## Background
We run print-on-demand points in bookshops, libraries and stations, and we build and repair our own machines. Printing a slow-selling title on the spot costs us less than stocking it. We need a book-printing robot kiosk. The customer picks a title on a touch screen, then watches a robot turn printed sheets into a trimmed paperback.

## Goals
- Make A5 paperbacks with a glued spine (210 mm long), up to 35 mm thick.
- Finish binding and trimming within 10 minutes of the last printed sheet.
- Let a customer take a book without stopping work on the next one.
- The robot carries 5 kg in its gripper, so that we can add tools later.
- The trimming drive pushes with 6 kN, which worn blades have needed in our binderies.
- Our technicians can change any motor, gear or blade on site, from trade stock or our own shelf.
- We will build 12 kiosks a year at no more than EUR 70,000 each, tooling included.

## Constraints
- With its doors shut, the kiosk fits a floor area of 2.5 m by 1.5 m, under a 2.4 m ceiling.
- It weighs no more than 900 kg.
- It runs from one 230 V, 16 A single-phase outlet and draws about 3.1 kW. Sites have no compressed air.
- It stands indoors among the public, with shop staff nearby. Nobody may reach moving, sharp or hot parts. Safety functions meet performance level d of EN ISO 13849-1.
- The 50-inch screen has a VESA 400 mount. The robot's tool face follows ISO 9409-1-31.5-4-M5.
- Our shop turns, mills, grinds, cuts and folds sheet, welds and paints. Regular suppliers cast, forge, mould, extrude, stamp, 3D-print, cut gears, heat-treat and assemble circuit boards.

---

## One book sets the loads
A book of 148 × 210 × 35 mm is 1.09 litres of paper, about 1 kg, so the 5 kg payload rules the arm. At an assumed 15 N/mm, a 210 mm cut takes 3,150 N. The 6 kN asked for leaves room for a dull edge.

## One arm, standing on the deck
A line of stations would need a carriage, transfers and a turntable for the trimmed sides. One six-axis arm replaces them, if its cycle, still to be timed, keeps within ten minutes. A bought robot would save work, but its spares and controller would come from one maker. I build the arm from catalogue motors and reducers.

Hung from the roof at 2,108 mm, its shoulder would lie 679 mm above the wrist's height at the trimmer. That leaves 50 + √(759² − 679²) = 389 mm of sideways reach. Standing on the 800 mm deck it has about 800 mm there and needs about 680. Upright with an empty gripper it ends at 2,101 mm, just under the roof.

The trimmer's bed measures 430 × 700 mm. On the deck it would take the delivery box's place, so it hangs below, where offcuts fall toward the bins. The printer stands behind a partition, with its tray at a window within the arm's reach.

## What each joint must hold
The links are 370 mm and √(386² + 50²) = 389 mm long. I take the payload 160 mm beyond the wrist.

- **Axis 1** is vertical and only accelerates. Its reducer allows 63 N m.
- **Axis 2** holds 5 × 9.81 × 0.92 = 45 N m of payload. With the estimated links and gripper it uses about 95% of its 114 N m (1.27 × 120 × 0.75).
- **Axis 3** holds 27 N m of payload against 64.
- **Axes 4 and 5** hold 5 × 9.81 × 0.16 = 7.8 N m of payload against 12 and 14.
- **Axis 6** has 5.4 N m, which holds 5 kg up to 110 mm off its axis.

Planetary gears with 3 arcminutes of play would let the wrist swing 0.7 mm at 809 mm. The spine passes only 1 mm above the glue drum, so I choose strain wave reducers. Each has a crossed roller bearing. Ball bearings at the far cheeks share the load at axes 2, 3 and 5. Axis 2's 217 N m peak pulls hardest along the diagonal of the foot's bolts, with 217/0.184 = 1,180 N on one M10 bolt. A 20 mm plate, two rails and two legs carry this to the floor.

The gripper's 140 N on rubber gives 2 × 140 × 0.35 = 98 N of friction against 49 N of payload.

## Leads through the joints
Six leads pass axis 1 in a 23 mm tube, and three pass axis 4 in a 14 mm tube. Coils and loops take up the turning. From the forearm on, the gripper's lead stays outside, where it can be changed quickly. It is about 660 mm long, so half a turn twists it by 273°/m. I therefore limit axis 6 to ±180°.

## A skewed lane for the spine
The arm draws the spine over a cutter and then a glue drum. Fence and shoe grip the leaves 2 to 14 mm above the spine. They open to 42 mm, enough for 35.

The spine travels 235 mm above the deck. A lane square to the binder's cheeks would meet the far one where it is 268 mm high. Turned by 26°, the lane crosses it where it is 217 mm high.

The aluminium tank is milled from a block. It holds about 0.3 litres, is heated by two 350 W cartridges and stands on ceramic spacers. A press then closes 480 N on the cover. Its jaws open to 50 mm. The drum's 1 N m, the shoe's 50 N and the sway of the fence's two slim posts are still to be tested with real glue and paper.

## Keeping 6 kN inside the trimmer
At 6 bar, 6 kN needs a piston of 113 mm, a heavy draw on a small compressor. An electric cylinder does it with 450 W. The knife slides at 20° for a slicing cut.

Knife and clamp bend the bed with 5.64 kN × 64.5 mm + 3.53 kN × 120.5 mm = 790 N m. Beside the offcut slot only 106 mm of width remains. At 25 mm thick it sees about 72 MPa, but 12 mm would pass yield. The bed is therefore a 56 kg steel plate. The clamp's bridge takes 3,530 N × 108 mm = 381 N m, about 70% of it in the nearer leg. That bends its 6 mm foot and twists its top with up to 150 MPa, against 235 at yield.

The normal cut drags the book sideways with 3,150 × tan 20°, or about 1,150 N. Two 50 mm pistons would clamp with 2,350 N, which gives 1,650 N of friction. Above 4.8 kN at the rod the book might slip, yet worn blades need 6. The clamp therefore has three 50 mm pistons side by side, as larger ones don't fit under the deck. Their 3,530 N give 2,470 N of friction against 6,000 × sin 20° = 2,050 N, if bare aluminium grips the cover with the assumed coefficient of 0.35; below 0.29 the book still slips. That grip has to be tested. Such a cylinder may have to be built to order, so a spare belongs on your shelf.

## Handing out a book while the arm works
A single door would stop the cell at every sale. The delivery box has a flap for the customer and a driven shutter toward the cell. The flap unlocks only while the shutter is shut. The shutter's plate needs about 0.03 N m, and its motor gives 1.5.

The glazed doors are 6 mm polycarbonate. Their guard locks open once everything stands and the glue is below 50 °C. Stop buttons on all sides cut drive torque, heaters and air. Two contactors in series break the mains to drives and heaters.

## Twelve a year decides the processes
The price leaves no room for moulds or dies.

- The frame is sawn steel tube, welded. Laser-cut floor, deck and roof are welded straight to it, where bolted aluminium profile would need brackets and screws.
- Panels and steel doors are 1.5 mm sheet, most of it folded. The mass limit keeps thick steel plate to the trimmer, the arm's foot and the levelling feet.
- The large arm links are sand cast in A356. Milled from solid, the turret would start as a 24 kg block. Castings need draft, cores and machining stock.
- The arm's curved covers are printed in PA12 and need no tool.
- Motors, reducers, cylinders, printer, screen, compressor and most controls are bought.

## Order of building and service
Frame, deck and roof are welded and coated first. The trimmer goes in from below on a lift table. The arm is built on the bench from base to wrist and enters through a glazed opening. Binder, delivery box, tape head, controls and printer follow, then panels, screen and doors. Knife screws are reached from below through the bed, and the cutting stick from the front. The motors of axes 2 to 5 sit behind covers, and axis 6's comes out at the tool end. Axis 1's motor comes out downward, so the arm must first be lifted off its plate.

## Check against the brief
- **Book size:** met in thickness, as the tightest opening is the 42 mm lane. Length isn't shown: 210 mm of spine pass the drum, with only 3 mm to spare, but the knife then takes 3 mm off the tail. The untrimmed size for a full A5, and a lane to suit, have to be worked out.
- **Ten minutes:** to be tested.
- **Taking a book without a stop:** met by flap and shutter.
- **5 kg payload:** not shown. Axis 2 has little left when holding still, by estimate, and accelerates on its peak torque. Links and gripper must be weighed, and the torque of axes 2 to 5 over a cycle worked out with them; an axis that falls short needs a stronger drive.
- **6 kN push:** met at the rod. The clamp holds the book against it by estimate, with its grip to be tested.
- **Repair on site:** to be tested. Drives and blades are screwed in, but axis 1's motor needs the arm lifted off, by means still to be chosen, and the 56 kg bed needs a lift table.
- **Floor and height:** met at 2,264 × 1,320 × 2,113 mm, of 2,500 × 1,500 × 2,400, over buttons, bezel and screw heads, without the mains lead.
- **Mass:** met by estimate at 700 to 780 kg of 900, to be weighed.
- **Power:** printer 900, 24 V supply 480, knife 450, heaters 700, compressor 350, extractor 120 and screen 110 W make 3.1 kW with the arm at rest. The outlet's 3.68 kW leave 0.57 for arm motors rated at 1.45 in all, so the controller must hold back other loads, such as the heaters, while the arm moves. To be worked out and measured.
- **No site air:** met by the compressor.
- **Guarding and performance level d:** not met until the arm's monitor is added, then to be assessed.
- **Screen and tool mounts:** met, with screen holes 400 mm apart each way, and four M5 threads on a 31.5 mm circle about a 20 mm pilot.
- **EUR 70,000:** not costed; parts, labour and tooling must be added up before release. Welded tube, folded sheet, sand castings and printed covers serve it.

Two weak spots need special care. The panes lie within the arm's reach, so the controller must keep it inside. With the public behind them, a monitor of position and speed of performance level d, with encoders to match, must be added before release, to stop the arm short of the panes; its stopping distance and cost have to be worked out. The model lacks this monitor and its encoders. Open sheet edges are broken by hand, which depends on care. Every one must be checked for burrs before coating.

design.py (build123d, millimetres) builds the pieces and their assembly, and ends with product, the parts list, where each made piece names the folder of its shop programs. Its other words: bodies: what moves as one, the first standing still; joins: how the copies of a body hold; joints: a tree, each at 0 in the pose drawn; stops: copies that meet at the end of a range; couples: gears, screws, belts and cables; cables: drawn only; order: each copy with the way it comes from, and how far; show: about six seconds of the product at work; yearly: how many are made in a year; spec: the ratings, loads, sizes and flows of such a product; drives: what moves each axis; tools: tool points with their payload; unit: two parts of one bought reducer or screw. Part 1 of 7:

FILE: design.py
"""Book-printing kiosk: a glazed cell with a six-axis arm, binder, tape head and trimmer, and a rear cabinet with printer, controls and screen."""

import functools
import math
from bisect import bisect
from collections import Counter, namedtuple
from itertools import accumulate

from build123d import *


def ring(d, count, start=0, centre=(0, 0)):
    """Points on a bolt circle."""
    turns = [math.radians(start + 360 * k / count) for k in range(count)]
    return [(centre[0] + d / 2 * math.cos(t), centre[1] + d / 2 * math.sin(t)) for t in turns]


def grid(us, vs):
    return [(u, v) for u in us for v in vs]


def both(v, centre=0):
    return (centre - v, centre + v)


def swung(points, angle, centre=(0, 0)):
    """Points turned by angle and moved to centre."""
    c, s = math.cos(math.radians(angle)), math.sin(math.radians(angle))
    return [(centre[0] + p[0] * c - p[1] * s, centre[1] + p[0] * s + p[1] * c, *p[2:]) for p in points]


def oblong(us, vs, radius=0):
    return [(u, v, radius) for u, v in ((us[0], vs[0]), (us[1], vs[0]), (us[1], vs[1]), (us[0], vs[1]))]


# ---------------------------------------------------------------- sizes: fasteners
CLEAR = {3: 3.4, 4: 4.5, 5: 5.5, 6: 6.6, 8: 9, 10: 11, 12: 13.5}
PITCH = {3: 0.5, 4: 0.7, 5: 0.8, 6: 1, 8: 1.25, 10: 1.5, 12: 1.75}
CAP_HEAD = {3: 5.5, 4: 7, 5: 8.5, 6: 10, 8: 13, 10: 16}  # ISO 4762
BUTTON_HEAD = {3: 5.7, 4: 7.6, 5: 9.5, 6: 10.5}  # ISO 7380
RIVET = {4: 6, 5: 7, 6: 9}  # holes of blind rivet nuts, which give thin walls a full thread
RIVET_BEHIND = {4: 5.7, 5: 6.8, 6: 8.2}  # length behind the wall, once set
LEAD_IN, SLIDE, BEARING_PRESS, BUSH_PRESS, RUBBER_PRESS = 0.5, 0.06, 0.02, 0.07, 0.45
PIN_PLAY, DIAMOND = 0.03, (0.4, 0.65)  # of a locating pin; the half diagonals of its diamond head, in diameters

# ---------------------------------------------------------------- sizes: the arm (X forward, Y across, Z up)
SHOULDER_X, SHOULDER_Z = 50, 365
UPPER_LENGTH = 370
ELBOW_OFFSET = 50
FORE_LENGTH = 386
FLANGE_X = 80
COVER_WALL = 3
CAST_STOCK = 2

Motor = namedtuple("Motor", "frame flange pilot pilot_h pcd screw shaft shaft_l stator brake encoder")
MOTOR_400 = Motor(60, 6, 50, 3, 70, 5, 14, 30, 62, 30, 22)
MOTOR_100 = Motor(40, 5, 30, 2.5, 46, 4, 8, 25, 44, 26, 18)
MOTOR_50 = MOTOR_100._replace(stator=32)
SHAFT_FLAT = 0.5

# z runs toward the output from the flange's rear face; bore: cable way of a hollow unit; stub: free length of the input shaft
Reducer = namedtuple("Reducer", "od flange pcd count screw body rear front out_d out_pcd out_count out_screw shaft bore stub motor")
REDUCER_1 = Reducer(115, 9, 102, 8, 5, 90, 27, 21, 76, 57, 8, 5, 35, 29, 21, None)
REDUCER_2 = Reducer(107, 10, 96, 8, 5, 84, 26, 26, 64, 46, 8, 6, 24, 0, 0, MOTOR_400)
REDUCER_3 = Reducer(93, 8, 82, 8, 4, 72, 0, 36, 56, 40, 6, 5, 14, 0, 15, None)
REDUCER_4 = Reducer(84, 7, 74, 6, 4, 64, 26, 20, 54, 40, 6, 4, 24, 19, 14, None)
REDUCER_5 = Reducer(70, 6, 62, 6, 3, 54, 0, 24, 36, 22, 6, 4, 8, 0, 10, None)
REDUCER_6 = Reducer(58, 18, 52, 4, 3, 45, 0, 28, 38, 30, 4, 4, 14, 0, 0, MOTOR_50)
PILOT_DEPTH = 2

Belt = namedtuple("Belt", "pitch teeth centres width depth")  # HTD; both pulleys of a belt have the same teeth
BELT_1 = Belt(5, 30, 75, 9, 2.1)
BELT_3 = Belt(5, 20, 160, 9, 2.1)
BELT_4 = Belt(3, 36, 42, 9, 1.2)
BELT_5 = Belt(3, 20, 105, 6, 1.2)

BASE_TOP, BASE_FOOT_R, BASE_TOP_R, BASE_WALL, BASE_DECK = 192, 108, 102, 8, 14
BASE_REAR, BASE_BOX_HALF, BASE_BOX_TOP = -122, 62, 176
FOOT_BOLTS = grid(both(62), both(68))
FOOT_DOWELS = [(92, 0)]
BASE_WINDOW = oblong(both(36), (35, 145), 8)
BASE_COVER_SCREWS = grid(both(44), (25, 155))
RELEASE_Z, RELEASE_WAYS = (31, 140), grid(both(6), [38.5])  # the brake release keypad and the holes of its leads
BOARD_SIZE, BOARD_HOLES, BOARD_Z = (64, 96), grid(both(27), both(43)), 90
BOARD_PLUGS = [(-13.75, 40), (-26, -2.5), *[(21.25, 11 * (2.5 - k)) for k in range(6)]]  # supply, commands and six loads
MOTOR_1_Z, PLATE_1, BELT_1_Z = 130, 6, 151
PLATE_1_SCREWS, PLATE_1_EARTH = grid(both(16), both(44)), (0, 44)
HARNESS_HOLE, CONNECTOR_Z, CONNECTOR_SCREWS = 60, (-70, -14), ring(72, 4, 45)
LEAD_D = {1: 5, 2: 5, 3: 5, 4: 4, 5: 4, 6: 3.5, 7: 4}  # leads of the six axes and the gripper
PINS = {1: (-18, 8), **dict(enumerate(grid((-5.4, 0, 5.4), both(2.7)), 2)), "commands": (-16, -10), "brakes": (-10, -18), "earth": (0, -21), "release": (12, -18)}  # where they leave the base connector
FORE_LEADS = dict(enumerate(ring(5.2, 3), 5))  # where they pass axis 4
COIL_R = 24  # of the slack that takes up the twist of axes 1 and 4
TUBE_1, TUBE_4, TUBE_PRESS = (27, 23, 85), (17, 14, 70), 0.03  # outside, bore, length

# rows of the turret: height, rear, front, half width, fullness
TURRET_ROWS = [(194, -99, 99, 99, 2), (215, -94, 100, 101, 2.2), (243, -80, 100, 104, 2.6), (268, -52, 101, 106, 3.2), (294, -16, 104, 107, 4), (330, -12, 112, 108, 5), (360, -17, 117, 108, 5), (432, -17, 117, 108, 5)]
TURRET_LOBE, TURRET_WALL, TURRET_SEAM, TURRET_GAP = 67, 6, 88, 70
TURRET_SADDLE = [(-140, 260), (45, 260), (140, 226)]
TURRET_FLOOR = BASE_TOP + REDUCER_1.front
TURRET_PAD, CHEEK_PAD, CHEEK_BACK, TURRET_HATCH = 11, 68, 78, 70
TURRET_COVER_SCREWS = [(50, 421), (8, 300), (84, 300), (0, 209)]
TURRET_COVER_EDGES = [[(-42, 194), (-47.5, 224, 40), (-47.5, 246.5, 35), (-28, 271), (-60, 271), (-60, 194)], [(42, 194), (96, 194), (96, 295), (84, 279)]]  # cut back to a land of 1 where the skirt runs out on the seam
TURRET_WINDOW = [(-41, 220), (-5, 220), (-5, 270), (-20, 266, 10), (-41, 245, 20)]
SHOULDER_DOWELS = ring(REDUCER_2.out_pcd, 2, 22.5)
Trunnion = namedtuple("Trunnion", "journal bore length flange thick pcd screw fit")  # fit: over the bearing's bore; a journal that is under it slides in by hand and lets the bearing float
TRUNNION_2 = Trunnion(80, 73, 22, 100, 5, 91, 4, -0.02)
TRUNNION_3 = Trunnion(50, 42, 17, 72, 4, 62, 4, -0.02)
TRUNNION_5 = Trunnion(25, 19, 23, 56, 4, 47, 3, 0.012)
BEARING_2, BEARING_3, BEARING_5 = (80, 100, 10), (50, 65, 7), (25, 37, 7)  # 61816, 61810, 61805
SPIGOT_2, SPIGOT_3 = (83, 11.5), (53, 9.5)  # of the trunnions; each ends 0.5 short of the inner ring, and keeps the floating bearing in its seat

UPPER_ROWS = [(-68, -68, 68, 66, 6), (5, -70, 68, 66, 6), (45, -78, 64, 66, 5), (92, -87, 48, 66, 4.5), (148, -92, 29, 78, 4), (205, -90, 20, 90, 4), (250, -85, 25, 92, 4), (300, -78, 48, 92, 4.5), (338, -72, 65, 92, 5), (365, -68, 68, 92, 5), (438, -68, 68, 92, 5)]
UPPER_LOBE, UPPER_WALL, UPPER_SEAM, UPPER_GAP, UPPER_CROTCH, UPPER_COVER_START = 68, 5, 70, 54, 266, 140
BARREL_HALF, REDUCER_2_Y, FORK_PAD = 66, CHEEK_PAD - REDUCER_2.front, 62
BELT_3_LEAN, BELT_3_Y, MOTOR_3_Y, PLATE_3 = 12.5, 79, 54, 5
MOTOR_3_AT = swung([(0, -BELT_3.centres)], -BELT_3_LEAN, (0, UPPER_LENGTH))[0]
PLATE_3_SCREWS = grid(both(22), both(39))
MOTOR_3_RECESS, MOTOR_3_WAY = [oblong(both(u, MOTOR_3_AT[0]), both(v, MOTOR_3_AT[1]), 9) for u, v in ((34, 48), (32, 32))]
UPPER_COVER_SCREWS = [(0, 429), (-58, 292), (22, 296), (-32, 154)]

# rows of elbow and forearm: along, bottom, top, half width, fullness
ELBOW_ROWS = [(-98, -54, 85, 52, 3.6), (12, -53, 91, 52, 4), (38, -44, 95, 52, 4), (62, -26, 97, 52, 3.2), (84, -8, 99, 51, 2.5), (105, 0, 100, 50, 2.1), (130, 1, 100, 50, 2)]
ELBOW_DOME, ELBOW_WALL, ELBOW_REAR, ELBOW_FRONT, ELBOW_HALF = (82, 14), 5, -46, 103, 52
REDUCER_3_Y = FORK_PAD + REDUCER_3.flange
ELBOW_PAD, REDUCER_4_X, BELT_4_X, MOTOR_4_X, BRACKET_4_LEGS = 26, 86, 53, 37, grid(both(26), [0])
ELBOW_COVER_SCREWS = [(-30, -25), (30, -25), (0, 60)]

FORE_ROWS = [(-287, -49, 49, 49, 2), (-225, -50, 50, 51, 2.2), (-165, -53, 53, 58, 2.8), (-110, -54, 54, 66, 3.6), (-50, -51, 51, 67, 4.4), (-5, -45, 45, 67, 5), (42, -45, 45, 67, 5)]
FORE_LOBE, FORE_WALL, FORE_SEAM, FORE_GAP, FORE_COVER_START = 42, 5, 46, 32, -165
FORE_THROAT = [(-82, -62), (-62, -26), (-62, 26), (-82, 62)]
FORE_SEAT = REDUCER_4_X + REDUCER_4.front - FORE_LENGTH
FORE_FLANGE, FORE_HATCH, SOCKET_X, SOCKET_Z = 10, 48, -187, 50
REDUCER_5_Y = FORE_SEAM + REDUCER_5.flange
BELT_5_Y, MOTOR_5_Y, PLATE_5, PLATE_5_SCREWS = 57.5, 36, 4, grid(both(10), both(28))
MOTOR_5_RECESS, MOTOR_5_WAY = [oblong(both(u, -BELT_5.centres), both(v), 6.5) for u, v in ((24, 36), (22, 22))]
FORE_COVER_SCREWS = [(-50, -27), (-50, 27), (-152, 0)]

WRIST_SPAN, WRIST_HALF, WRIST_POCKET, WRIST_CAP_END = (-24, 44), 30, (23, 21), -41
WRIST_OUTSIDE, WRIST_INSIDE = oblong(both(WRIST_HALF), both(WRIST_HALF), 10), oblong(both(WRIST_POCKET[0]), both(WRIST_POCKET[1]), 6.5)
WRIST_SPIGOT = (BEARING_5[1] + 1, FORE_SEAM - FORE_GAP - 1, FORE_SEAM - WRIST_HALF)
WRIST_CAP_SCREWS = grid([0], both(25.5))
MOTOR_6_SOCKET, MOTOR_6_MOUTH = (0, -WRIST_SPAN[1]), -22  # on the side of the brake, in line with the wrist trunnion's bore
TOOL_PCD, TOOL_PILOT, TOOL_DOWEL = 31.5, 20, 5  # ISO 9409-1-31.5-4-M5
TOOL_SCREWS = ring(TOOL_PCD, 4, 45)
TOOL_DOWEL_PROUD, TOOL_SLOT = 6.5, (TOOL_DOWEL + 1, TOOL_DOWEL + PIN_PLAY)  # the pilot centres the gripper plate; the dowel only clocks it, in a radial slot
GRIPPER_PLATE, GRIPPER_SIZE = 10, (43, 80, 87)
GRIPPER_OUTLINE, FLANGE_D, FLANGE_BACK = oblong(both(38), both(30), 6), 53, WRIST_SPAN[1] + REDUCER_6.front - FLANGE_X
GRIPPER_SCREWS = grid(both(31), both(22))
JAW_TRAVEL, JAW_REACH, JAW_PAD = 34, 45, 2
JAW_OUTLINE, JAW_ROOT, JAW_LEVELS = [(0, 1), (0, 30), (JAW_REACH, 30, 6), (JAW_REACH, -30, 6), (13, -30, 3), (13, 1, 4.5)], oblong((0, 8), (1, 30)), (12, 36, 42)
JAW_SCREWS, PINION_D = [(12, 18), (12, 28)], 10
# Zero marks, a pair across the seam of each of axes 1 to 5, for a gauge with two pins; axis 6 is set with a straightedge from wrist to gripper plate
MARK_D, MARK_DEPTH = 2.5, 3
ZERO_MARKS = {  # the way that the face looks, the place on it, and its level
    "base": [("+x", (0, 182), 102)], "turret": [("+x", (0, 203), 99), ("+x", (-76, SHOULDER_Z), 112)], "upper arm": [("+x", (-50, 0), 64), ("+z", (10, -61), 434)],
    "elbow": [("+z", (40, -15), 95), ("+z", (97, 0), 100)], "forearm": [("+z", (-275, 0), 49), ("+z", (0, -39), 43)], "wrist": [("+z", (0, -14), WRIST_HALF)],
}

# ---------------------------------------------------------------- sizes: frame and cabinet
LENGTH, WIDTH, TOP, DECK, FRAME_BOTTOM = 2200, 1240, 2110, 800, 60
GLASS_TOP = 2005
POST, POST_WALL, POST_ROUND = 80, 3, 8
RAIL, RAIL_WALL, RAIL_ROUND = (30, 50), 2, 3
BAY = WIDTH - 2 * POST
MID_X, MID_ROUND = (POST + BAY, POST + BAY + 70), 5
DECK_T, SHEET, PANEL_T = 3, 2, 1.5
EDGE_BREAK = 0.3  # of the sheets' cut edges that lie open to the hand
ROOF_Z, FLOOR_Z = TOP - SHEET, FRAME_BOTTOM + RAIL[1]
DECK_RAIL_Z, TOP_RAIL_Z = DECK - DECK_T - RAIL[1], ROOF_Z - RAIL[1]
CROSS_X, FLOOR_RAILS_X, SHELF_RAILS_Y = MID_X[1] - RAIL[0], (715, 1700), (200, 545, 1010)
FOOT_PLATE, FOOT_SCREW = 12, 12
PARTITION_X = 1222
PANEL_GAP, PANEL_INSET, STRIP = 2, 42, (50, 5)
PARTITION_STRIP_Y, PARTITION_SCREWS_Z = WIDTH - RAIL[0] - STRIP[0] / 2, (922, 1455)
LOW_SCREWS_Z, TALL_SCREWS_Z, FILLER_SCREWS_Z = (210, 645), (180, 1950), (726, 1385)
FILLER_END, FILLER_SCREW_X = 1370, 1280
SIDE_SCREWS_X = (FILLER_END + 18, LENGTH - POST - PANEL_INSET)
END_PANEL_Z, END_SCREWS_Z, SERVICE_BAY = DECK - DECK_T, (880, 1950), LENGTH - POST - MID_X[1]
VENT_Z, RIM_DEPTH = (2053, 2090), 42
RIM_VENTS, PARTITION_VENTS = ((40, 365), (405, 675), (715, 1040)), ((250, 485), (530, 880), (925, 1190))
PARTITION_WINDOW = [(126, 147), (566, 147), (566, 20), (1001, 20), (1001, 246), (912, 246), (912, 560), (663, 560), (663, 246), (566, 246), (566, 291), (126, 291)]
COVER_SLOT = oblong((266, 504), (312, 326), 2)  # takes the end of a wide cover that lies on the press
BEZEL_X, BEZEL_Z, BEZEL_DEPTH, BEZEL_SCREWS_Z = (1305, 2090), (789, 2095), 48, (1000, 1385)
SCREEN_X, SCREEN_Z, BEZEL_BAR = (1375, 2044), (864, 2030), 20
SCREEN_CENTRE = (sum(SCREEN_X) / 2, sum(SCREEN_Z) / 2)
VESA = grid(both(200, SCREEN_CENTRE[0]), both(200, SCREEN_CENTRE[1]))  # VESA 400
PANE, PANE_GAP, HINGE_Z, HINGE_LEAF = 6, 2, (914, 1905), (50, 46, 6.5)
HINGE_SCREWS = grid([30], both(12))
KNOB_X, KNOB_Z, CATCH_Y = BAY - 26, (906, 1895), 19
STRIKE, STRIKE_Z, LOCK_PIN, LOCK_PIN_Z, CATCH_SCREWS = (20, 4), (-36, 14), (6, 8), -13, (0, -26)  # from the knob's height
DOOR_STOP, DOOR_STOP_Y = (900, 15, 8), PANE + 0.5
BASE_DOOR_STOP_Y = 20.5  # on the floor, behind the door's lower flange
LOW_HINGE_Z, TALL_HINGE_Z = (200, 655), (200, 1085, 1970)
KEY_X, KEY_D, LOW_LOCK_Z, TALL_LOCK_Z = KNOB_X - 18, 19, (645,), (645, 1525)
KNOB_PROFILE = [(7, 0), (7, 3), (4.5, 5.5), (4.5, 10), (7, 12.5), (7, 18), (6, 19)]
CATCH_LEADS, CATCH_WAY = [z + 16 for z in KNOB_Z], 700  # the switches' leads run down inside the posts
LEAD_HOLE, SENSOR_WAY = 14, (92, 92)
DELIVERY_NOTCH = (388, 756, 262)
FANS, FAN, FAN_PITCH, PANEL_CONTROLS = [(300, 400), (776, 1750)], 120, 105, {"stop": (900, 1300), "switch": (900, 1150), "gland": (960, 900)}
BASE_STOP, DOOR_CONTROLS = (960, 660), {"stop": (130, 600), "reset": (200, 600)}  # a stop button under each glazed door
CONTROL_WAYS, SHELF_WAYS, SCREEN_WAY = [(620, 440), (300, 440)], [(2000, 300), (2000, 900)], (SCREEN_CENTRE[0], 1180)
CONTROL_HOLE, SHELF_HOLE, SCREEN_HOLE, DECK_HOLE, BED_HOLE, FLAP_HOLE = 80, 60, 40, 50, 36, 10  # each takes a grommet
FRAME_EARTH, END_EARTH, SCREEN_EARTH, DOOR_EARTH = (770, 170), (860, 900), (2030, 200), (130, 260)
CONTROL_X, DIN_Z, DIN_Y = 1800, (580, 300), (170, 1070)

# ---------------------------------------------------------------- sizes: on and under the deck (z from the deck's top, but from the floor for the book sensor and the tape head)
ARM_X, ARM_Y, ARM_PLATE = 730, 880, (260, 240, 20)
RECESS, RECESS_DEPTH = ((332, 563), (445, 652)), 45
TRIM_OPENING = [(247, 249), (590, 249), (590, 200), (750, 200), (750, 366), (590, 366), (590, 316), (247, 316)]
SIGHT_HOLE = (450, 350)
JOG_X, JOG_Y, JOG_SCREWS, SLOPE_SCREWS = (141, 220), (650, 990), grid([180], (690, 950)), grid([105], (785, 890))
SLOPE_T = 5
SLOPE_OUTLINE = [(720, 2 * SLOPE_T), (935, 2 * SLOPE_T), (960, 35), (1188, 190, 6), (1172, 216, 6), (1070, 185), (885, 60), (860, 28), (720, 18)]
SHROUD_X, SHROUD_Y, SHROUD_TOP, SHROUD_HIP, SHROUD_SCREWS = (172, 388), (14, 246), 250, (60, 30), grid([372], (80, 200))
BOX_X, BOX_Y, BOX_TOP, FLAP_PIVOT, FLAP_BAR = (392, 752), (6, 190), 256, (20, 232), 20
CHUTE = [(10, 32), (10, 0), (62, 0), (178, 235)]
CHUTE_ANGLE = math.degrees(math.atan2(CHUTE[3][1] - CHUTE[2][1], CHUTE[3][0] - CHUTE[2][0]))
BOX_INSIDE, BOX_RAIL = (BOX_X[0] + PANE, BOX_X[1] - PANE), 12
BOX_SCREWS = swung(grid((30, 225), [-BOX_RAIL / 2]), CHUTE_ANGLE, CHUTE[2])
CHUTE_SCREWS, CHUTE_GUIDES, CHUTE_GUIDE_D, FLAP_SCREWS = grid((430, 714), [36]), (520, 620, 700), 5, grid((440, 704), [FLAP_PIVOT[1]])
FLAP_T, FLAP_OPEN, FLAP_FACE = 4, 121.5, FLAP_PIVOT[0] - FLAP_BAR / 2
FLAP_OUTLINE = oblong((BOX_INSIDE[0] + 2, BOX_INSIDE[1] - 2), (20, FLAP_PIVOT[1] + FLAP_BAR / 2), 3)
FINGER_SLOT = oblong(both(60, sum(BOX_X) / 2), (7, 22), 4)
FLAP_SWITCH_Z, FLAP_SWITCH_SCREWS, FLAP_WAY = (40, 76), grid([35], (48, 68)), (735, 46)
FLAP_PIN, FLAP_STRIKE_T = (BOX_INSIDE[1] - 11, sum(FLAP_SWITCH_Z) / 2), 6
FLAP_STRIKE_SCREWS = grid([FLAP_PIN[0]], both(12, FLAP_PIN[1]))
SHUTTER_PIVOT, SHUTTER_BAR, SHUTTER_REACH, SHUTTER_OPEN, SHUTTER_SET_X = (100, 240), 16, 63, 90, BOX_INSIDE[1] - 8
SHUTTER_OUTLINE, SHUTTER_SCREWS = oblong((BOX_INSIDE[0] + 3, BOX_INSIDE[1] - 3), (-SHUTTER_BAR / 2, SHUTTER_REACH), 3), grid((440, 572, 704), [0])
SHUTTER_MOTOR_SCREWS, BOX_SENSOR, BOX_WAY = grid(both(17, SHUTTER_PIVOT[0]), [SHUTTER_PIVOT[1]]), (84, 80), (772, 140)
SENSOR_Y, SENSOR_SCREWS, BOOK_SENSOR = 72, grid([50], (1170, 1320)), (208, 1143)
SPOT_AT, SPOT_SCREWS = (120, 1090), grid([0], both(20))

BED_Z, BED_X, BED_Y = 147, (825, PARTITION_X), (124, 548)
RIGHT_SHROUD, RIGHT_SHROUD_Y = [(1158, 305), (900, 305), (824, 282), (790, 254), (790, 0)], (32, BED_Y[0])
LEFT_SHROUD, LEFT_SHROUD_Y = [(PARTITION_X, 289), (930, 289), (862, 255), (BED_X[0], 200), (BED_X[0], BED_Z)], (512, BED_Y[1])
CHEEK_Y, CHEEK_T, CHEEK_FRONT, CHEEK_SCREWS_X = (133, 507), 3, 812, (930, 1160)
PRESS_X, PRESS_Y, PRESS_STROKE, JAW_NOSE, TABLE_Z, TABLE = 1075, 322, 25, 30, 302, (35, 20)
TABLE_SCREWS = grid(both(10, PRESS_X), [TABLE_Z])
PRESS_JAW_T, PRESS_JAW_SCREWS = 5, grid(both(22), [84])
PRESS_BODY, PRESS_PINION, PRESS_BOLTS, PRESS_PORTS = (124, 90, 62), 20, grid(both(15), both(38)), grid(both(25), [20])
MAGAZINE_X, MAGAZINE_T, MAGAZINE_FOOT, MAGAZINE_SCREWS_Y = (1140, 1194), 4, 16, (180, 240)
MAGAZINE_FLOOR_Y, MAGAZINE_FLOOR_Z = (140, 330), 290
# The lane that the spine takes over cutter and drum runs askew: in over the far cheek's low front, and on for 213 behind the drum. Its y points upstream from the drum's axis
TANK_AT, LANE_ANGLE, LANE_HALF, CUTTER_LEAD = (904, 345), 26, 21, 98
TANK_HALF, TANK_Y, TANK_TOP, TANK_WALL, TANK_FLOOR, TANK_SEAT = 48, (-164, 44), 64, 8, 16, 20
TANK_WELL = oblong(both(TANK_HALF - TANK_WALL), (TANK_Y[0] + TANK_WALL, TANK_Y[1] - TANK_WALL), 22)
TANK_SCREWS, SPACER = [corner[:2] for corner in TANK_WELL], 6  # the tank and its motor stand off on ceramic spacers
DRUM_Z, DRUM, DRUM_SET_SEAT, DRUM_SEAL = 49, (64, 44), 16, (14, 4)
HEATERS, HEATER, THERMOSTAT_AT, TANK_EARTH, PROBE_AT = grid((-62, -138), [8]), (8, 80), (-100, 10), (-20, 8), (0, 22)
HEATER_BORE, HEATER_THREAD = HEATER[1] + 6, 12
SCRAPER_SCREWS, DRUM_MOTOR_SCREWS, LID_SCREWS = grid(both(12), [TANK_Y[1] - TANK_WALL / 2]), grid(both(17), [DRUM_Z]), grid(both(TANK_HALF - TANK_WALL / 2), [-80])
SCRAPER_T, BED_WAYS, DECK_WAY = 3, [(1075, 415), (855, 200)], (1000, 420)  # ways of cables and hoses
CUTTER_AT, CUTTER_SCREWS = swung([(0, CUTTER_LEAD)], LANE_ANGLE, TANK_AT)[0], grid([0], both(29))
CUTTER_TOP = SPACER + DRUM_Z + DRUM[0] // 2 + 1  # the milled spine passes 1 above the drum, in its film
CUTTER_SET_Z = CUTTER_TOP - 9
HOOD_D, HOOD_WALL, HOOD_EARS, HOOD_SPIGOT = 76, 3, grid([0], both(45)), (56, 20, 25)
GUIDE_Z, GUIDE_TRAVEL, SLIDE_X, SLIDE_Y, SLIDE_Z = (CUTTER_TOP + 2, CUTTER_TOP + 14), 40, (54, 138), 50, (60, 80)
FENCE_POSTS, SLIDE_POSTS, SHOE_SCREWS = grid([-60], (-38, 0)), [(62, SLIDE_Y + 16), (88, SLIDE_Y - 16)], grid((106, 126), [SLIDE_Y])
FENCE_OUTLINE = [(-LANE_HALF, -50, 3), (-LANE_HALF, 128, 30), (-29, 146, 3), (-45, 146, 3), (-45, 40, 20), (-70, 10, 6), (-70, -50, 3)]
SHOE_OUTLINE = [(LANE_HALF, -50, 3), (45, -50, 3), (45, SLIDE_Y - 30, 12), (134, SLIDE_Y - 18, 3), (134, SLIDE_Y + 18, 3), (45, SLIDE_Y + 30, 12), (45, 146, 3), (29, 146, 3), (LANE_HALF, 128, 30)]
PRINTER_AT, PRINTER_TRAY, PRINTER_SCREWS, EXTRACTOR_AT = (1300, 550), (250, 150), grid((50, 440), (60, 410)), (1300, 80)

HEAD_X, HEAD_BRACKET_Z, HEAD_SCREWS = 1012, (1450, 1522), grid([sum(MID_X) / 2], (1463, 1503))
HEAD_FOOT_SCREWS, REEL_AT, REEL_D, TAPE_WIDTH = grid([HEAD_X + 5], (52, 82)), (180, 1738), 140, 20
SPINDLE_PROFILE = [(14, 0), (14, 4), (9.9, 4), (9.9, TAPE_WIDTH + 8), (9.4, TAPE_WIDTH + 8.5)]  # leaves the reel 0.5 of end play
HEAD_PLATE_T, HEAD_SOCKET = 10, (105, 1990)
HEAD_CLIP, LOCK_KNOB_TILT, LOCK_KNOB_EDGE = (1087, HEAD_SCREWS[1][1]), 163, 25  # the screw of a lead's clip, and the knob that locks the reel's spindle
POST_SLEEVE = (5.3, 8, RAIL[0])  # keeps the bracket's screws from crushing the post
HEAD_TILT, FEEDER_AT, HEAD_SENSOR_AT = -15, (178, 1628), (78, 1610)
FEEDER_SCREWS, BLADE_SCREWS = [(-48, -8), (-48, 22)], [(-30, -16), (-12, -16)]

TRIM_BED_Z, TRIM_BED, TRIM_BED_T = -145, ((205, 635), (RAIL[0], 730)), 25
HANGER, HANGERS = 20, grid((225, 615), (40, 720))
ANVIL_Y, ANVIL_SCREWS, STICK = 249, grid(range(270, 571, 75), [229]), (14, 14)
KNIFE_Y, KNIFE_X, KNIFE_T, KNIFE_BEVEL, KNIFE_SLANT = 300, (245, 575), 8, 22, 20
KNIFE_SCREWS, KNIFE_RAILS, KNIFE_EYE = grid(range(272, 545, 34), [350]), grid(both(100, 410), [392]), (410, 422)
KNIFE_STROKE = round((KNIFE_Y - ANVIL_Y) / math.cos(math.radians(KNIFE_SLANT)), 1)
ACTUATOR_STROKE = 60  # more than the knife needs: it cuts until it bears on the stick, also when reground
GUIDE_H, CARRIER_T, RAIL_SCREWS, BLOCK_SCREWS = 24, 20, [(0, 45), (0, -75)], grid(both(13), both(13))
KNIFE_Z = TRIM_BED_Z + GUIDE_H + CARRIER_T
ACTUATOR_SCREWS = grid(both(38), (70, 250))
CARRIER_OUTLINE = oblong((255, 565), (335, 440), 6)
BRIDGE_T, STICK_SCREWS, ANVIL_H, ANVIL_T = 6, grid((258, 587), [KNIFE_Z + KNIFE_T]), 140, 40
CUT_X, CLAMP_BAR_HALF = 466, 125  # the book's middle lies on the line of the knife's rod, and the clamp pushes there
BRIDGE_Z, BRIDGE_Y, BRIDGE_SCREWS, CLAMP_AT, CLAMP_STROKE = -68, (335, 435), grid((220, 620), (347, 385, 423)), (CUT_X, 311), 50
CLAMP_BORE, CLAMP_HALF, CLAMP_H, CLAMP_REAR, CLAMP_SEAT = 50, 115, 62, -60 - CLAMP_STROKE, 54
CLAMP_PISTONS, CLAMP_BAR_SCREWS, CLAMP_PORTS = [grid(us, [CLAMP_H / 2]) for us in ((-68, 0, 68), both(100), (-35, CLAMP_REAR + 15))]
CLAMP_BOLTS, KNIFE_SEAT, KEY_WAY = grid((-34, CLAMP_REAR + 12), (-102, -34, 34, 102)), KNIFE_Z - 13, 12


# ---------------------------------------------------------------- features
WAYS = {"x": (1, 0, 0), "y": (0, 1, 0), "z": (0, 0, 1)}
CUT, KEEP = Mode.SUBTRACT, Mode.INTERSECT
FAR = 600


def spot(axis, point, at):
    """The point whose coordinate on axis is at; the other two stand in the order x, y, z."""
    xyz = list(point[:2])
    xyz.insert("xyz".index(axis), at)
    return tuple(xyz)


def place(way, point, at, toward=None):
    """A place whose z axis looks along way ("+x", "-z", ...), with its x axis toward that direction."""
    axis = way[1]
    return Plane(spot(axis, point, at), x_dir=toward or WAYS["y" if axis == "x" else "x"], z_dir=Vector(WAYS[axis]) * int(way[0] + "1")).location


def facing(way, points, at):
    return [place(way, point, at) for point in points]


def block(xs, ys, zs, mode=Mode.ADD):
    with Locations((sum(xs) / 2, sum(ys) / 2, sum(zs) / 2)):
        Box(*(abs(b - a) for a, b in (xs, ys, zs)), mode=mode)


def rods(axis, points, d, span, mode=Mode.ADD):
    with Locations(*facing("+" + axis, points, sum(span) / 2)):
        Cylinder(d / 2, abs(span[1] - span[0]), mode=mode)


def holes(axis, points, d, span):
    rods(axis, points, d, span, CUT)


def seat(axis, point, d, span):
    """A bore from its mouth span[0] to its shoulder span[1], with a lead-in."""
    inward = math.copysign(LEAD_IN, span[1] - span[0])
    turned([(0, span[0]), (d / 2 + LEAD_IN, span[0]), (d / 2, span[0] + inward), (d / 2, span[1]), (0, span[1])], axis, point, CUT)


def outline(axis, at, points):
    """A sketch square to axis; a third number rounds that corner."""
    plane = {"x": Plane.YZ.offset(at), "y": Plane.XZ.offset(-at), "z": Plane.XY.offset(at)}[axis]
    with BuildSketch(plane) as sketch:
        Polygon(*[p[:2] for p in points], align=None)
        for u, v, *radius in points:
            if radius and radius[0]:
                fillet(sketch.vertices().sort_by_distance((u, v, 0))[0], radius[0])
    return sketch.sketch


def prism(axis, points, span, mode=Mode.ADD):
    extrude(outline(axis, min(span), points), amount=abs(span[1] - span[0]), dir=WAYS[axis], mode=mode)


def turned(profile, axis="z", centre=(0, 0), mode=Mode.ADD):
    """Revolves (radius, along) about axis."""
    section = outline("y", 0, profile).moved(place("+" + axis, centre, 0))
    revolve(section, Axis(spot(axis, centre, 0), WAYS[axis]), mode=mode)


def folded(axis, line, t, span, radius=None):
    """Sheet of thickness t to the left of line, folded at its corners."""
    radius = radius or t
    ways = [(Vector(*b) - Vector(*a)).normalized() for a, b in zip(line, line[1:])]
    face, back = [], []
    for p, a, b in zip(line, [ways[0], *ways], [*ways, ways[-1]]):
        shift, turn = Vector(-a.Y - b.Y, a.X + b.X) * (t / (1 + a.dot(b))), a.cross(b).Z
        radii = (0, 0) if abs(turn) < 1e-6 else (radius + t, radius) if turn > 0 else (radius, radius + t)
        face.append((*p, radii[0]))
        back.append((p[0] + shift.X, p[1] + shift.Y, radii[1]))
    prism(axis, face + back[::-1], span)


def tube(axis, us, vs, wall, radius, span):
    prism(axis, oblong(us, vs, radius), span)
    prism(axis, oblong((us[0] + wall, us[1] - wall), (vs[0] + wall, vs[1] - wall), radius - wall), span, CUT)


def break_edges(sheet, t, size):
    """Chamfers a sheet's outline and large openings on both sides; small holes and corner reliefs stay as cut. Size 0 leaves it as it comes off the laser."""
    sides = [face for face in sheet.faces() if face.area > 0.6 * t * sum(edge.length for edge in face.edges())]
    borders = Counter(edge for face in sides for wire in face.wires() if wire.length > 170 for edge in wire.edges())
    if size:
        chamfer([edge for edge, count in borders.items() if count == 1 and edge.length > 40], size)


def slots(axis, points, length, width, angle, span):
    plane = {"x": Plane.YZ.offset(min(span)), "y": Plane.XZ.offset(-min(span)), "z": Plane.XY.offset(min(span))}[axis]
    with BuildSketch(plane) as sketch:
        with Locations(*points):
            SlotOverall(length, width, rotation=angle)
    extrude(sketch.sketch, amount=abs(span[1] - span[0]), dir=WAYS[axis], mode=CUT)


# ---------------------------------------------------------------- lofted skins
UPRIGHT = Plane((0, 0, 0), x_dir=(0, 0, 1), z_dir=(0, 1, 0))
LEVEL = Plane((0, 0, 0), x_dir=(1, 0, 0), z_dir=(0, -1, 0))
SKIN_DRAFT = 2


def section(x, y0, y1, half, power, slope):
    """The outline across a link: y0 to y1 in the parting plane, half to each side. Power 2 is an ellipse, 6 nearly square."""
    y, wide, edges = (y0 + y1) / 2, (y1 - y0) / 2, []
    for high in (half, -half):
        lean = min(slope * half, 0.6 * wide)
        turns = [k * math.pi / 400 for k in range(401)]
        rise = [abs(math.sin(t)) ** (2 / power) if 0 < k < 400 else 0 for k, t in enumerate(turns)]
        fine = [Vector(x, y + (wide - lean * r) * math.copysign(abs(math.cos(t)) ** (2 / power), math.cos(t)), high * r) for t, r in zip(turns, rise)]
        run = [0, *accumulate((b - a).length for a, b in zip(fine, fine[1:]))]
        spots = [(bisect(run, s := run[-1] * k / 12) - 1, s) for k in range(1, 12)]
        points = [fine[0], *(fine[i] + (fine[i + 1] - fine[i]) * ((s - run[i]) / (run[i + 1] - run[i])) for i, s in spots), fine[-1]]
        ways = [Vector(0, -lean, way * high).normalized() * (run[-1] / 12) for way in (1, -1)]
        edges.append(Edge.make_spline(points, ways, parameters=list(range(13)), scale=False))
    return Wire(edges)


def closed_end(row, depth, droop):
    """Rows that close an end over depth, as a dome whose tip droops or as a barrel about the joint's axis."""
    x, y0, y1, half, power = row
    y = (y0 + y1) / 2
    steps = (0.12, 0.2, 0.3, 0.4, 0.5, 0.6, 0.7, 0.8, 0.87, 0.93, 0.97, 0.99, 1)
    arc = [(f, math.sqrt(1 - f * f)) for f in steps]
    return [(x + depth * (1 - u), y - droop * u + (y0 - y) * f, y - droop * u + (y1 - y) * f, half * (f if droop else 1 - (1 - f) ** 4 * 1.3), power) for f, u in arc]


def even(rows):
    """Rows at even steps, on curves that pass through the given ones without overshoot."""
    steps = [math.hypot(b[0] - a[0], max(abs(v - u) for u, v in zip(a[1:4], b[1:4]))) for a, b in zip(rows, rows[1:])]
    rates = [[(v - u) / h for u, v in zip(a, b)] for a, b, h in zip(rows, rows[1:], steps)]
    slopes = [rates[0], *([2 * p * q / (p + q) if p * q > 0 else 0 for p, q in zip(a, b)] for a, b in zip(rates, rates[1:])), rates[-1]]
    out, count = [], min(max(round(sum(steps) / 12), 28), 40)
    for i in range(count):
        s, k = i * sum(steps) / (count - 1), 0
        while k < len(steps) - 1 and s > steps[k]:
            s, k = s - steps[k], k + 1
        t, h = s / steps[k], steps[k]
        out.append([(1 + 2 * t) * (1 - t) ** 2 * a + t * (1 - t) ** 2 * h * p + t * t * (3 - 2 * t) * b + t * t * (t - 1) * h * q for a, b, p, q in zip(rows[k], rows[k + 1], slopes[k], slopes[k + 1])])
    return out


def skin(rows, at, wall=0, start=None, end=None):
    """A smooth solid through rows; with wall, the room inside it. start, end: (depth, droop) closes that end."""
    if wall:
        pairs = [(rows[max(k - 1, 0)], rows[min(k + 1, len(rows) - 1)]) for k in range(len(rows))]
        rows = [(r[0], *(r[i] + way * wall * math.hypot(1, (b[i] - a[i]) / (b[0] - a[0])) for i, way in ((1, 1), (2, -1), (3, -1))), r[4]) for r, (a, b) in zip(rows, pairs)]
    for way, how in ((1, start), (-1, end)):
        first, *rest = rows[::way]
        first = (first[0] + way * (wall if how else -bool(wall)), *first[1:])
        rows = ((closed_end(first, way * (how[0] - wall), how[1]) if how else [first]) + rest)[::way]
    rows = even(rows)
    pairs = [(rows[max(k - 1, 0)], rows[min(k + 1, len(rows) - 1)]) for k in range(len(rows))]
    steep = [min(math.hypot(1, max(abs(b[1] - a[1]), abs(b[2] - a[2])) / (b[0] - a[0])), 4) for a, b in pairs]
    return Solid.make_loft([at * section(*r, math.tan(math.radians(SKIN_DRAFT)) * s) for r, s in zip(rows, steep)])


@functools.cache
def turret_skin(wall=0):
    return skin(TURRET_ROWS, UPRIGHT, wall, end=(TURRET_LOBE, 0))


@functools.cache
def upper_skin(wall=0):
    return skin(UPPER_ROWS, UPRIGHT, wall, start=(UPPER_LOBE, 0), end=(UPPER_LOBE, 0))


@functools.cache
def elbow_skin(wall=0):
    return skin(ELBOW_ROWS, LEVEL, wall, start=ELBOW_DOME)


@functools.cache
def fore_skin(wall=0):
    return skin(FORE_ROWS, LEVEL, wall, end=(FORE_LOBE, 0))


# ---------------------------------------------------------------- standard parts
CENTRE = [(0, 0)]


def hex_socket(across, span):
    prism("z", ring(across / math.cos(math.pi / 6), 6), span, CUT)


@functools.cache
def make_cap_screw(d, length):
    with BuildPart() as screw:
        turned([(0, -length), (0.4 * d, -length), (d / 2, 0.1 * d - length), (d / 2, 0), (CAP_HEAD[d] / 2, 0), (CAP_HEAD[d] / 2, 0.9 * d), (CAP_HEAD[d] / 2 - 0.1 * d, d), (0, d)])
        hex_socket(0.8 * d, (0.45 * d, d))
    return screw.part


@functools.cache
def make_button_screw(d, length):
    r = BUTTON_HEAD[d] / 2
    with BuildPart() as screw:
        turned([(0, -length), (0.4 * d, -length), (d / 2, 0.1 * d - length), (d / 2, 0), (r, 0), (r, 0.1 * d), (0.8 * r, 0.35 * d), (0.45 * r, 0.55 * d), (0, 0.55 * d)])
        hex_socket(0.6 * d, (0.2 * d, d))
    return screw.part


@functools.cache
def make_set_screw(d, length):
    with BuildPart() as screw:
        turned([(0, -length), (0.35 * d, -length), (d / 2, 0.15 * d - length), (d / 2, 0), (0, 0)])
        hex_socket(d / 2, (-0.4 * length, 0))
    return screw.part


@functools.cache
def make_rivet_nut(d, t):
    """As set in a wall of thickness t below z = 0. Its thin head lies flush in the hole's deburred mouth and is not drawn"""
    r, end = RIVET[d] / 2, -t - RIVET_BEHIND[d]
    with BuildPart() as rivet:
        turned([(d / 2 + 0.3, 0), (r, 0), (r, -t), (1.35 * r, -t), (1.35 * r, -t - 1.2), (r, -t - 1.2), (r, end), (d / 2, end), (d / 2, end + d + 0.5), (d / 2 + 0.3, end + d + 0.5)])
    return rivet.part


@functools.cache
def make_nut(d, across, height):
    with BuildPart() as hexagon:
        prism("z", ring(across / math.cos(math.pi / 6), 6), (0, height))
        holes("z", CENTRE, d, (0, height))
    return hexagon.part


@functools.cache
def make_earth_stud(d, shank=0):
    """With its ring lug and nut; welded on by its pad at z = 0, or screwed in by its shank."""
    with BuildPart() as stud:
        rods("z", CENTRE, d, (-shank, 12))
        rods("z", CENTRE, 2 * d if shank else 5 * d, (0, 2))
        prism("z", ring(1.9 * d, 6), (2, 2 + d))
    return stud.part


@functools.cache
def make_dowel(d, length):
    with BuildPart() as pin:
        rods("z", CENTRE, d, (0, length))
        chamfer(pin.edges().filter_by(GeomType.CIRCLE), 0.1 * d)
    return pin.part


@functools.cache
def make_pull_dowel(d, length):
    """With a thread for a puller in its end at z = 0."""
    with BuildPart() as pin:
        add(make_dowel(d, length))
        holes("z", CENTRE, 3, (0, 8))
    return pin.part


@functools.cache
def make_diamond_pin(d, length, head):
    """Its head bears on two narrow lands at +y and -y: it clocks a piece, and lets the hole lie 0.07 nearer or further along x."""
    u, v = [d * half for half in DIAMOND]
    with BuildPart() as pin:
        add(make_pull_dowel(d, length))
        with BuildPart(mode=CUT):
            rods("z", CENTRE, 2 * d, (length - head, length))
            with BuildPart(mode=CUT):
                prism("z", [(u, 0), (0, v), (-u, 0), (0, -v)], (length - head, length))
                rods("z", CENTRE, d - PIN_PLAY, (length - head, length), KEEP)
    return pin.part


@functools.cache
def make_standoff(length):
    with BuildPart() as standoff:
        prism("z", ring(10 / math.cos(math.pi / 6), 6), (0, length))
        rods("z", CENTRE, 5, (-10, 0))
        holes("z", CENTRE, 5, (length - 12, length))
    return standoff.part


@functools.cache
def make_bearing_ring(size, outer):
    bore, outside, width = size
    split = bore + 0.35 * (outside - bore)
    with BuildPart() as race:
        rods("z", CENTRE, outside if outer else split, (0, width))
        holes("z", CENTRE, split + 0.2 if outer else bore, (0, width))
    return race.part


def motor_length(m):
    return m.stator + m.brake + m.encoder


def motor_screws(m, centre=(0, 0)):
    return ring(m.pcd, 4, 45, centre)


@functools.cache
def make_motor_stator(m):
    """Flange, laminated stator and end shields; the shaft leaves toward +z."""
    half, flat = m.frame / 2, m.pcd / 2 - CAP_HEAD[m.screw] / 2 - 0.3
    with BuildPart() as stator:
        block(both(half), both(half), (-m.flange, 0))
        rods("z", CENTRE, m.pcd + CAP_HEAD[m.screw] + 0.5, (-m.flange, 0), KEEP)
        side = flat * math.sqrt(2) - half
        prism("z", [p for k in range(4) for p in swung([(half, -side), (half, side)], 90 * k)], (-m.stator, -m.flange))
        rods("z", CENTRE, m.pilot - 0.02, (0, m.pilot_h))
        holes("z", motor_screws(m), CLEAR[m.screw], (-m.flange, 0))
        holes("z", CENTRE, 0.55 * m.frame + 1, (5 - m.stator, -m.flange - 2))
        holes("z", CENTRE, m.shaft + 0.1, (-m.stator, m.pilot_h))
    return stator.part


@functools.cache
def make_motor_rotor(m):
    """Shaft with a flat, magnet core, brake disc and code wheel."""
    disc, wheel = -m.stator - 6, -m.stator - m.brake - 6
    with BuildPart() as rotor:
        rods("z", CENTRE, m.shaft, (wheel - 2, m.shaft_l))
        chamfer(rotor.edges().filter_by(GeomType.CIRCLE), LEAD_IN)
        rods("z", CENTRE, 0.55 * m.frame, (5.2 - m.stator, -m.flange - 2.2))
        rods("z", CENTRE, 0.75 * m.frame, (disc, disc + 3))
        rods("z", CENTRE, 0.55 * m.frame, (wheel, wheel + 1.5))
        block((m.shaft / 2 - SHAFT_FLAT, m.shaft), both(m.shaft), (m.pilot_h + 3, m.shaft_l), CUT)
    return rotor.part


@functools.cache
def make_motor_brake(m):
    with BuildPart() as brake:
        rods("z", CENTRE, m.frame - 2, (-m.stator - m.brake, -m.stator))
        if m is MOTOR_50:
            rods("x", [MOTOR_6_SOCKET], 11, (MOTOR_6_MOUTH, 0))
            holes("x", [MOTOR_6_SOCKET], 8, (MOTOR_6_MOUTH, MOTOR_6_MOUTH + 8))
        holes("z", CENTRE, 0.75 * m.frame + 2, (-m.stator - 6.3, -m.stator))
        holes("z", CENTRE, m.shaft + 2, (-m.stator - m.brake, -m.stator))
    return brake.part


@functools.cache
def make_motor_encoder(m):
    """Encoder cap with the keyed socket of the motor's leads; the wrist's motor has its socket on the brake."""
    end = -motor_length(m)
    with BuildPart() as cap:
        rods("z", CENTRE, m.frame - 6, (end, end + m.encoder))
        fillet(cap.edges().filter_by(GeomType.CIRCLE).sort_by(Axis.Z)[0], 3)
        if m is not MOTOR_50:
            block(both(7), (0, m.frame / 2), (end + 3, end + 12))
            block(both(5), (m.frame / 2 - 4, m.frame / 2), (end + 5, end + 10), CUT)
        holes("z", CENTRE, 0.55 * m.frame + 2, (end + m.encoder - 9, end + m.encoder))
    return cap.part


@functools.cache
def make_motor_plug():
    """Keyed plug of the wrist's motor; its sleeve is turned by hand from the mouth of the trunnion."""
    with BuildPart() as plug:
        turned([(0, -6), (4, -6), (4, 0), (5.5, 0), (5.5, 22), (4, 24), (0, 24)])
    return plug.part


def flange_screws(r, centre=(0, 0)):
    return ring(r.pcd, r.count, 0 if r is REDUCER_6 else 180 / r.count, centre)


def output_screws(r, centre=(0, 0)):
    return ring(r.out_pcd, r.out_count, 0, centre)[r is REDUCER_6:]


def cup_sizes(r):
    """Radius, rim and floor of the flexspline's cup."""
    return r.out_d / 2 - 4, 6 - r.rear, r.front - 2 * r.out_screw - 3

@functools.cache
def make_reducer_housing(r):
    """Circular spline and outer ring of the crossed roller bearing."""
    cup, rim, floor = cup_sizes(r)
    nose, body = r.front - 3, r.body / 2 - 0.01
    rear = [(0, -r.rear), (body - LEAD_IN, -r.rear), (body, LEAD_IN - r.rear), (body, 0)] if r.rear else [(0, 0)]
    with BuildPart() as housing:
        turned([*rear, (r.od / 2, 0), (r.od / 2, r.flange), (body, r.flange), (body, nose - LEAD_IN), (body - LEAD_IN, nose), (0, nose)])
        turned([(0, rim - 1), (cup + 0.1, rim - 1), (cup + 0.1, floor - 0.1), (r.out_d / 2 + 0.05, floor - 0.1), (r.out_d / 2 + 0.05, nose - 3), (r.out_d / 2 + 2, nose - 3), (r.out_d / 2 + 2, nose), (0, nose)], mode=CUT)
        holes("z", CENTRE, r.shaft + 0.1, (-r.rear, rim))
        holes("z", flange_screws(r), CLEAR[r.screw], (0, r.flange))
        if r.motor:
            holes("z", CENTRE, r.motor.pilot, (-r.rear, r.motor.pilot_h + 0.5 - r.rear))
            holes("z", motor_screws(r.motor), r.motor.screw, (-r.rear, 12 - r.rear))
        if r is REDUCER_4:
            holes("z", BRACKET_4_LEGS, 4, (-r.rear, 10 - r.rear))
    return housing.part


@functools.cache
def make_reducer_output(r):
    """Flexspline cup on the output ring."""
    cup, rim, floor = cup_sizes(r)
    with BuildPart() as output:
        turned([(0, floor), (cup - 1, floor), (cup - 1, rim), (cup, rim), (cup, floor), (r.out_d / 2 - 0.01, floor), (r.out_d / 2 - 0.01, r.front - LEAD_IN), (r.out_d / 2 - LEAD_IN, r.front), (0, r.front)])
        holes("z", output_screws(r), r.out_screw, (r.front - 2 * r.out_screw, r.front))
        if r.bore or r is REDUCER_6:
            holes("z", CENTRE, r.shaft + 0.1, (floor, r.front))
        if r is REDUCER_2:
            holes("z", SHOULDER_DOWELS, 5, (r.front - 10, r.front))
        if r is REDUCER_6:
            holes("z", [(TOOL_PCD / 2, 0)], TOOL_DOWEL, (r.front - 6, r.front))
    return output.part


@functools.cache
def make_wave_generator(r):
    cup, rim, floor = cup_sizes(r)
    start = r.motor.pilot_h + 1 - r.rear if r.motor else -r.rear - r.stub
    with BuildPart() as wave:
        rods("z", CENTRE, r.shaft, (start, r.front - 4 if r.bore else floor - 0.2))
        rods("z", CENTRE, 2 * cup - 2.2, (rim - 0.8, min(rim + 10, floor - 0.2)))
        if r.bore:
            holes("z", CENTRE, r.bore, (start, r.front))
        if r.motor:
            with BuildPart(mode=CUT):
                rods("z", CENTRE, r.motor.shaft, (start, r.front))
                block((r.motor.shaft / 2 - SHAFT_FLAT, r.shaft), both(r.shaft), (r.motor.pilot_h + 3.5 - r.rear, r.front), CUT)
        else:
            block((r.shaft / 2 - SHAFT_FLAT, r.shaft), both(r.shaft), (start, -r.rear - 1), CUT)
    return wave.part


@functools.cache
def make_reducer_seal(r):
    inner, top = r.out_d / 2, r.front - 3
    with BuildPart() as seal:
        turned([(inner + 2, top - 3), (inner + 2, top), (inner + 0.6, top), (inner, top - 2), (inner + 1.2, top - 1), (inner + 1.2, top - 3)])
    return seal.part


def pitch_radius(b):
    return b.teeth * b.pitch / (2 * math.pi)


def set_screw_size(b):
    return 4 if b.pitch == 5 else 3


@functools.cache
def make_pulley(b, bore, flanged=True):
    """The flat in its bore carries the torque; the set screw, in a groove over it, takes up the play. A motor's pulley has no flanges, so that it slides into its belt."""
    tip, half = pitch_radius(b) - 0.12 * b.pitch, b.width / 2 + 0.5
    groove = [(tip, -0.36 * b.pitch), (tip - b.depth - 0.2, -0.22 * b.pitch), (tip - b.depth - 0.2, 0.22 * b.pitch), (tip, 0.36 * b.pitch)]
    with BuildPart() as pulley:
        prism("z", [p for k in range(b.teeth) for p in swung([(math.sqrt(u * u - v * v), v) for u, v in groove], 360 * k / b.teeth)], both(half))
        for side in (-1, 1) if flanged else ():
            rods("z", CENTRE, round(2 * tip + 4), (side * half, side * (half + 1)))
        with BuildPart(mode=CUT):
            rods("z", CENTRE, bore, both(half + 1))
            block((bore / 2 - SHAFT_FLAT, bore), both(bore), both(half + 1), CUT)
        holes("x", CENTRE, set_screw_size(b), (0, tip + 1))
    return pulley.part


def belt_point(b, s, h):
    """The point s along the pitch line, from the far side of the first pulley, and h outside it."""
    r, quarter = pitch_radius(b), b.teeth * b.pitch / 4
    half = b.centres + 2 * quarter
    s %= 2 * half
    side, s = (1, s) if s <= half else (-1, 2 * half - s)
    turn = min(s, quarter) / r + max(s - quarter - b.centres, 0) / r
    return min(max(s - quarter, 0), b.centres) - (r + h) * math.cos(turn), side * (r + h) * math.sin(turn)


@functools.cache
def make_belt(b):
    land, count = -0.11 * b.pitch, b.teeth + 2 * b.centres // b.pitch
    tooth = [(-0.3, land), (-0.17, land - b.depth), (0.17, land - b.depth), (0.3, land)]
    with BuildPart() as belt:
        with BuildSketch(Plane.XY.offset(-b.width / 2)):
            with Locations((b.centres / 2, 0)):
                SlotCenterToCenter(b.centres, 2 * pitch_radius(b) + 0.45 * b.pitch)
            Polygon(*[belt_point(b, (k + u) * b.pitch, h) for k in range(count) for u, h in tooth][::-1], align=None, mode=CUT)
        extrude(amount=b.width)
    return belt.part


@functools.cache
def make_sealing_cap(d):
    """Its rubber rim is squeezed by nearly a fifth in the bore."""
    with BuildPart() as cap:
        turned([(0, 0), (d / 2 + RUBBER_PRESS, 0), (d / 2 + RUBBER_PRESS, -5), (d / 2 - LEAD_IN, -5.5), (d / 2 - 2, -5.5), (d / 2 - 2, -1.5), (0, -1.5)])
    return cap.part


# ---------------------------------------------------------------- the arm
# The castings' inside corners are drawn sharp; patterns and core boxes round them to R 3
ANY = both(FAR)
AXIS_2, AXIS_3, AXIS_4 = (SHOULDER_X, SHOULDER_Z), (0, UPPER_LENGTH), (0, ELBOW_OFFSET)
MOTOR_1_AT, MOTOR_5_AT = (-BELT_1.centres, 0), (-BELT_5.centres, 0)
MOTOR_4_AT = (0, ELBOW_OFFSET - BELT_4.centres)
CHEEK_DOWELS = [(SHOULDER_X + u, SHOULDER_Z - v) for u, v in SHOULDER_DOWELS]
DOWEL_LINE = Vector(spot("y", CHEEK_DOWELS[0], 0)) - Vector(spot("y", CHEEK_DOWELS[1], 0))  # the second is a diamond pin, relieved along this line


def about(points, centre):
    return swung(points, 0, centre)


def flipped(points):
    return [(v, u) for u, v in points]


def trunnion_screws(t, centre=(0, 0)):
    return ring(t.pcd, 4, 45, centre)


def drafted(axis, low, high, span, mode=Mode.ADD):
    """A cast wall or pocket between two outlines."""
    loft([outline(axis, span[0], low), outline(axis, span[1], high)], ruled=True, mode=mode)


def zero_marks(link):
    for way, at, level in ZERO_MARKS[link]:
        out = int(way[0] + "1")
        holes(way[1], [at], MARK_D, (level - out * MARK_DEPTH, level + out * MARK_DEPTH))


@functools.cache
def base_outside():
    """As cast: a drafted drum with the motor box behind it."""
    low, top = -CAST_STOCK, BASE_TOP + CAST_STOCK
    with BuildPart() as outside:
        turned([(0, low), (BASE_FOOT_R, low), (BASE_TOP_R, top, 6), (0, top)])
        with BuildPart() as box:
            drafted("z", oblong((BASE_REAR - 5.5, 0), both(BASE_BOX_HALF + 4), 14), oblong((BASE_REAR - 1.5, 0), both(BASE_BOX_HALF), 10), (low, BASE_BOX_TOP))
            fillet(box.edges().group_by(Axis.Z)[-1], 6)
    return outside.part


@functools.cache
def base_room():
    low, ceiling, ledge = -25, BASE_TOP - BASE_DECK, MOTOR_1_Z + PLATE_1 - CAST_STOCK
    half, rear, neck = BASE_BOX_HALF - BASE_WALL, BASE_REAR + BASE_WALL, REDUCER_1.body / 2 - 3
    with BuildPart() as room:
        turned([(0, low), (BASE_FOOT_R - BASE_WALL + 0.7, low), (BASE_TOP_R - BASE_WALL, ceiling, 6), (neck, ceiling), (neck - 1, BASE_TOP + 20), (0, BASE_TOP + 20)])
        drafted("z", oblong((rear - 4, 0), both(half + 4), 8), oblong((rear, 0), both(half), 6), (low, BASE_BOX_TOP - BASE_WALL))
        for side in (-1, 1):
            prism("z", oblong((-100, -50), sorted((side * 36, side * 100)), 6), (ledge + 5, ledge + 16), CUT)
        rods("z", about(PLATE_1_SCREWS, MOTOR_1_AT), 14, (ledge, ledge + 6), CUT)
        rods("z", FOOT_BOLTS + FOOT_DOWELS, 26, (-CAST_STOCK, 26), CUT)
    return room.part
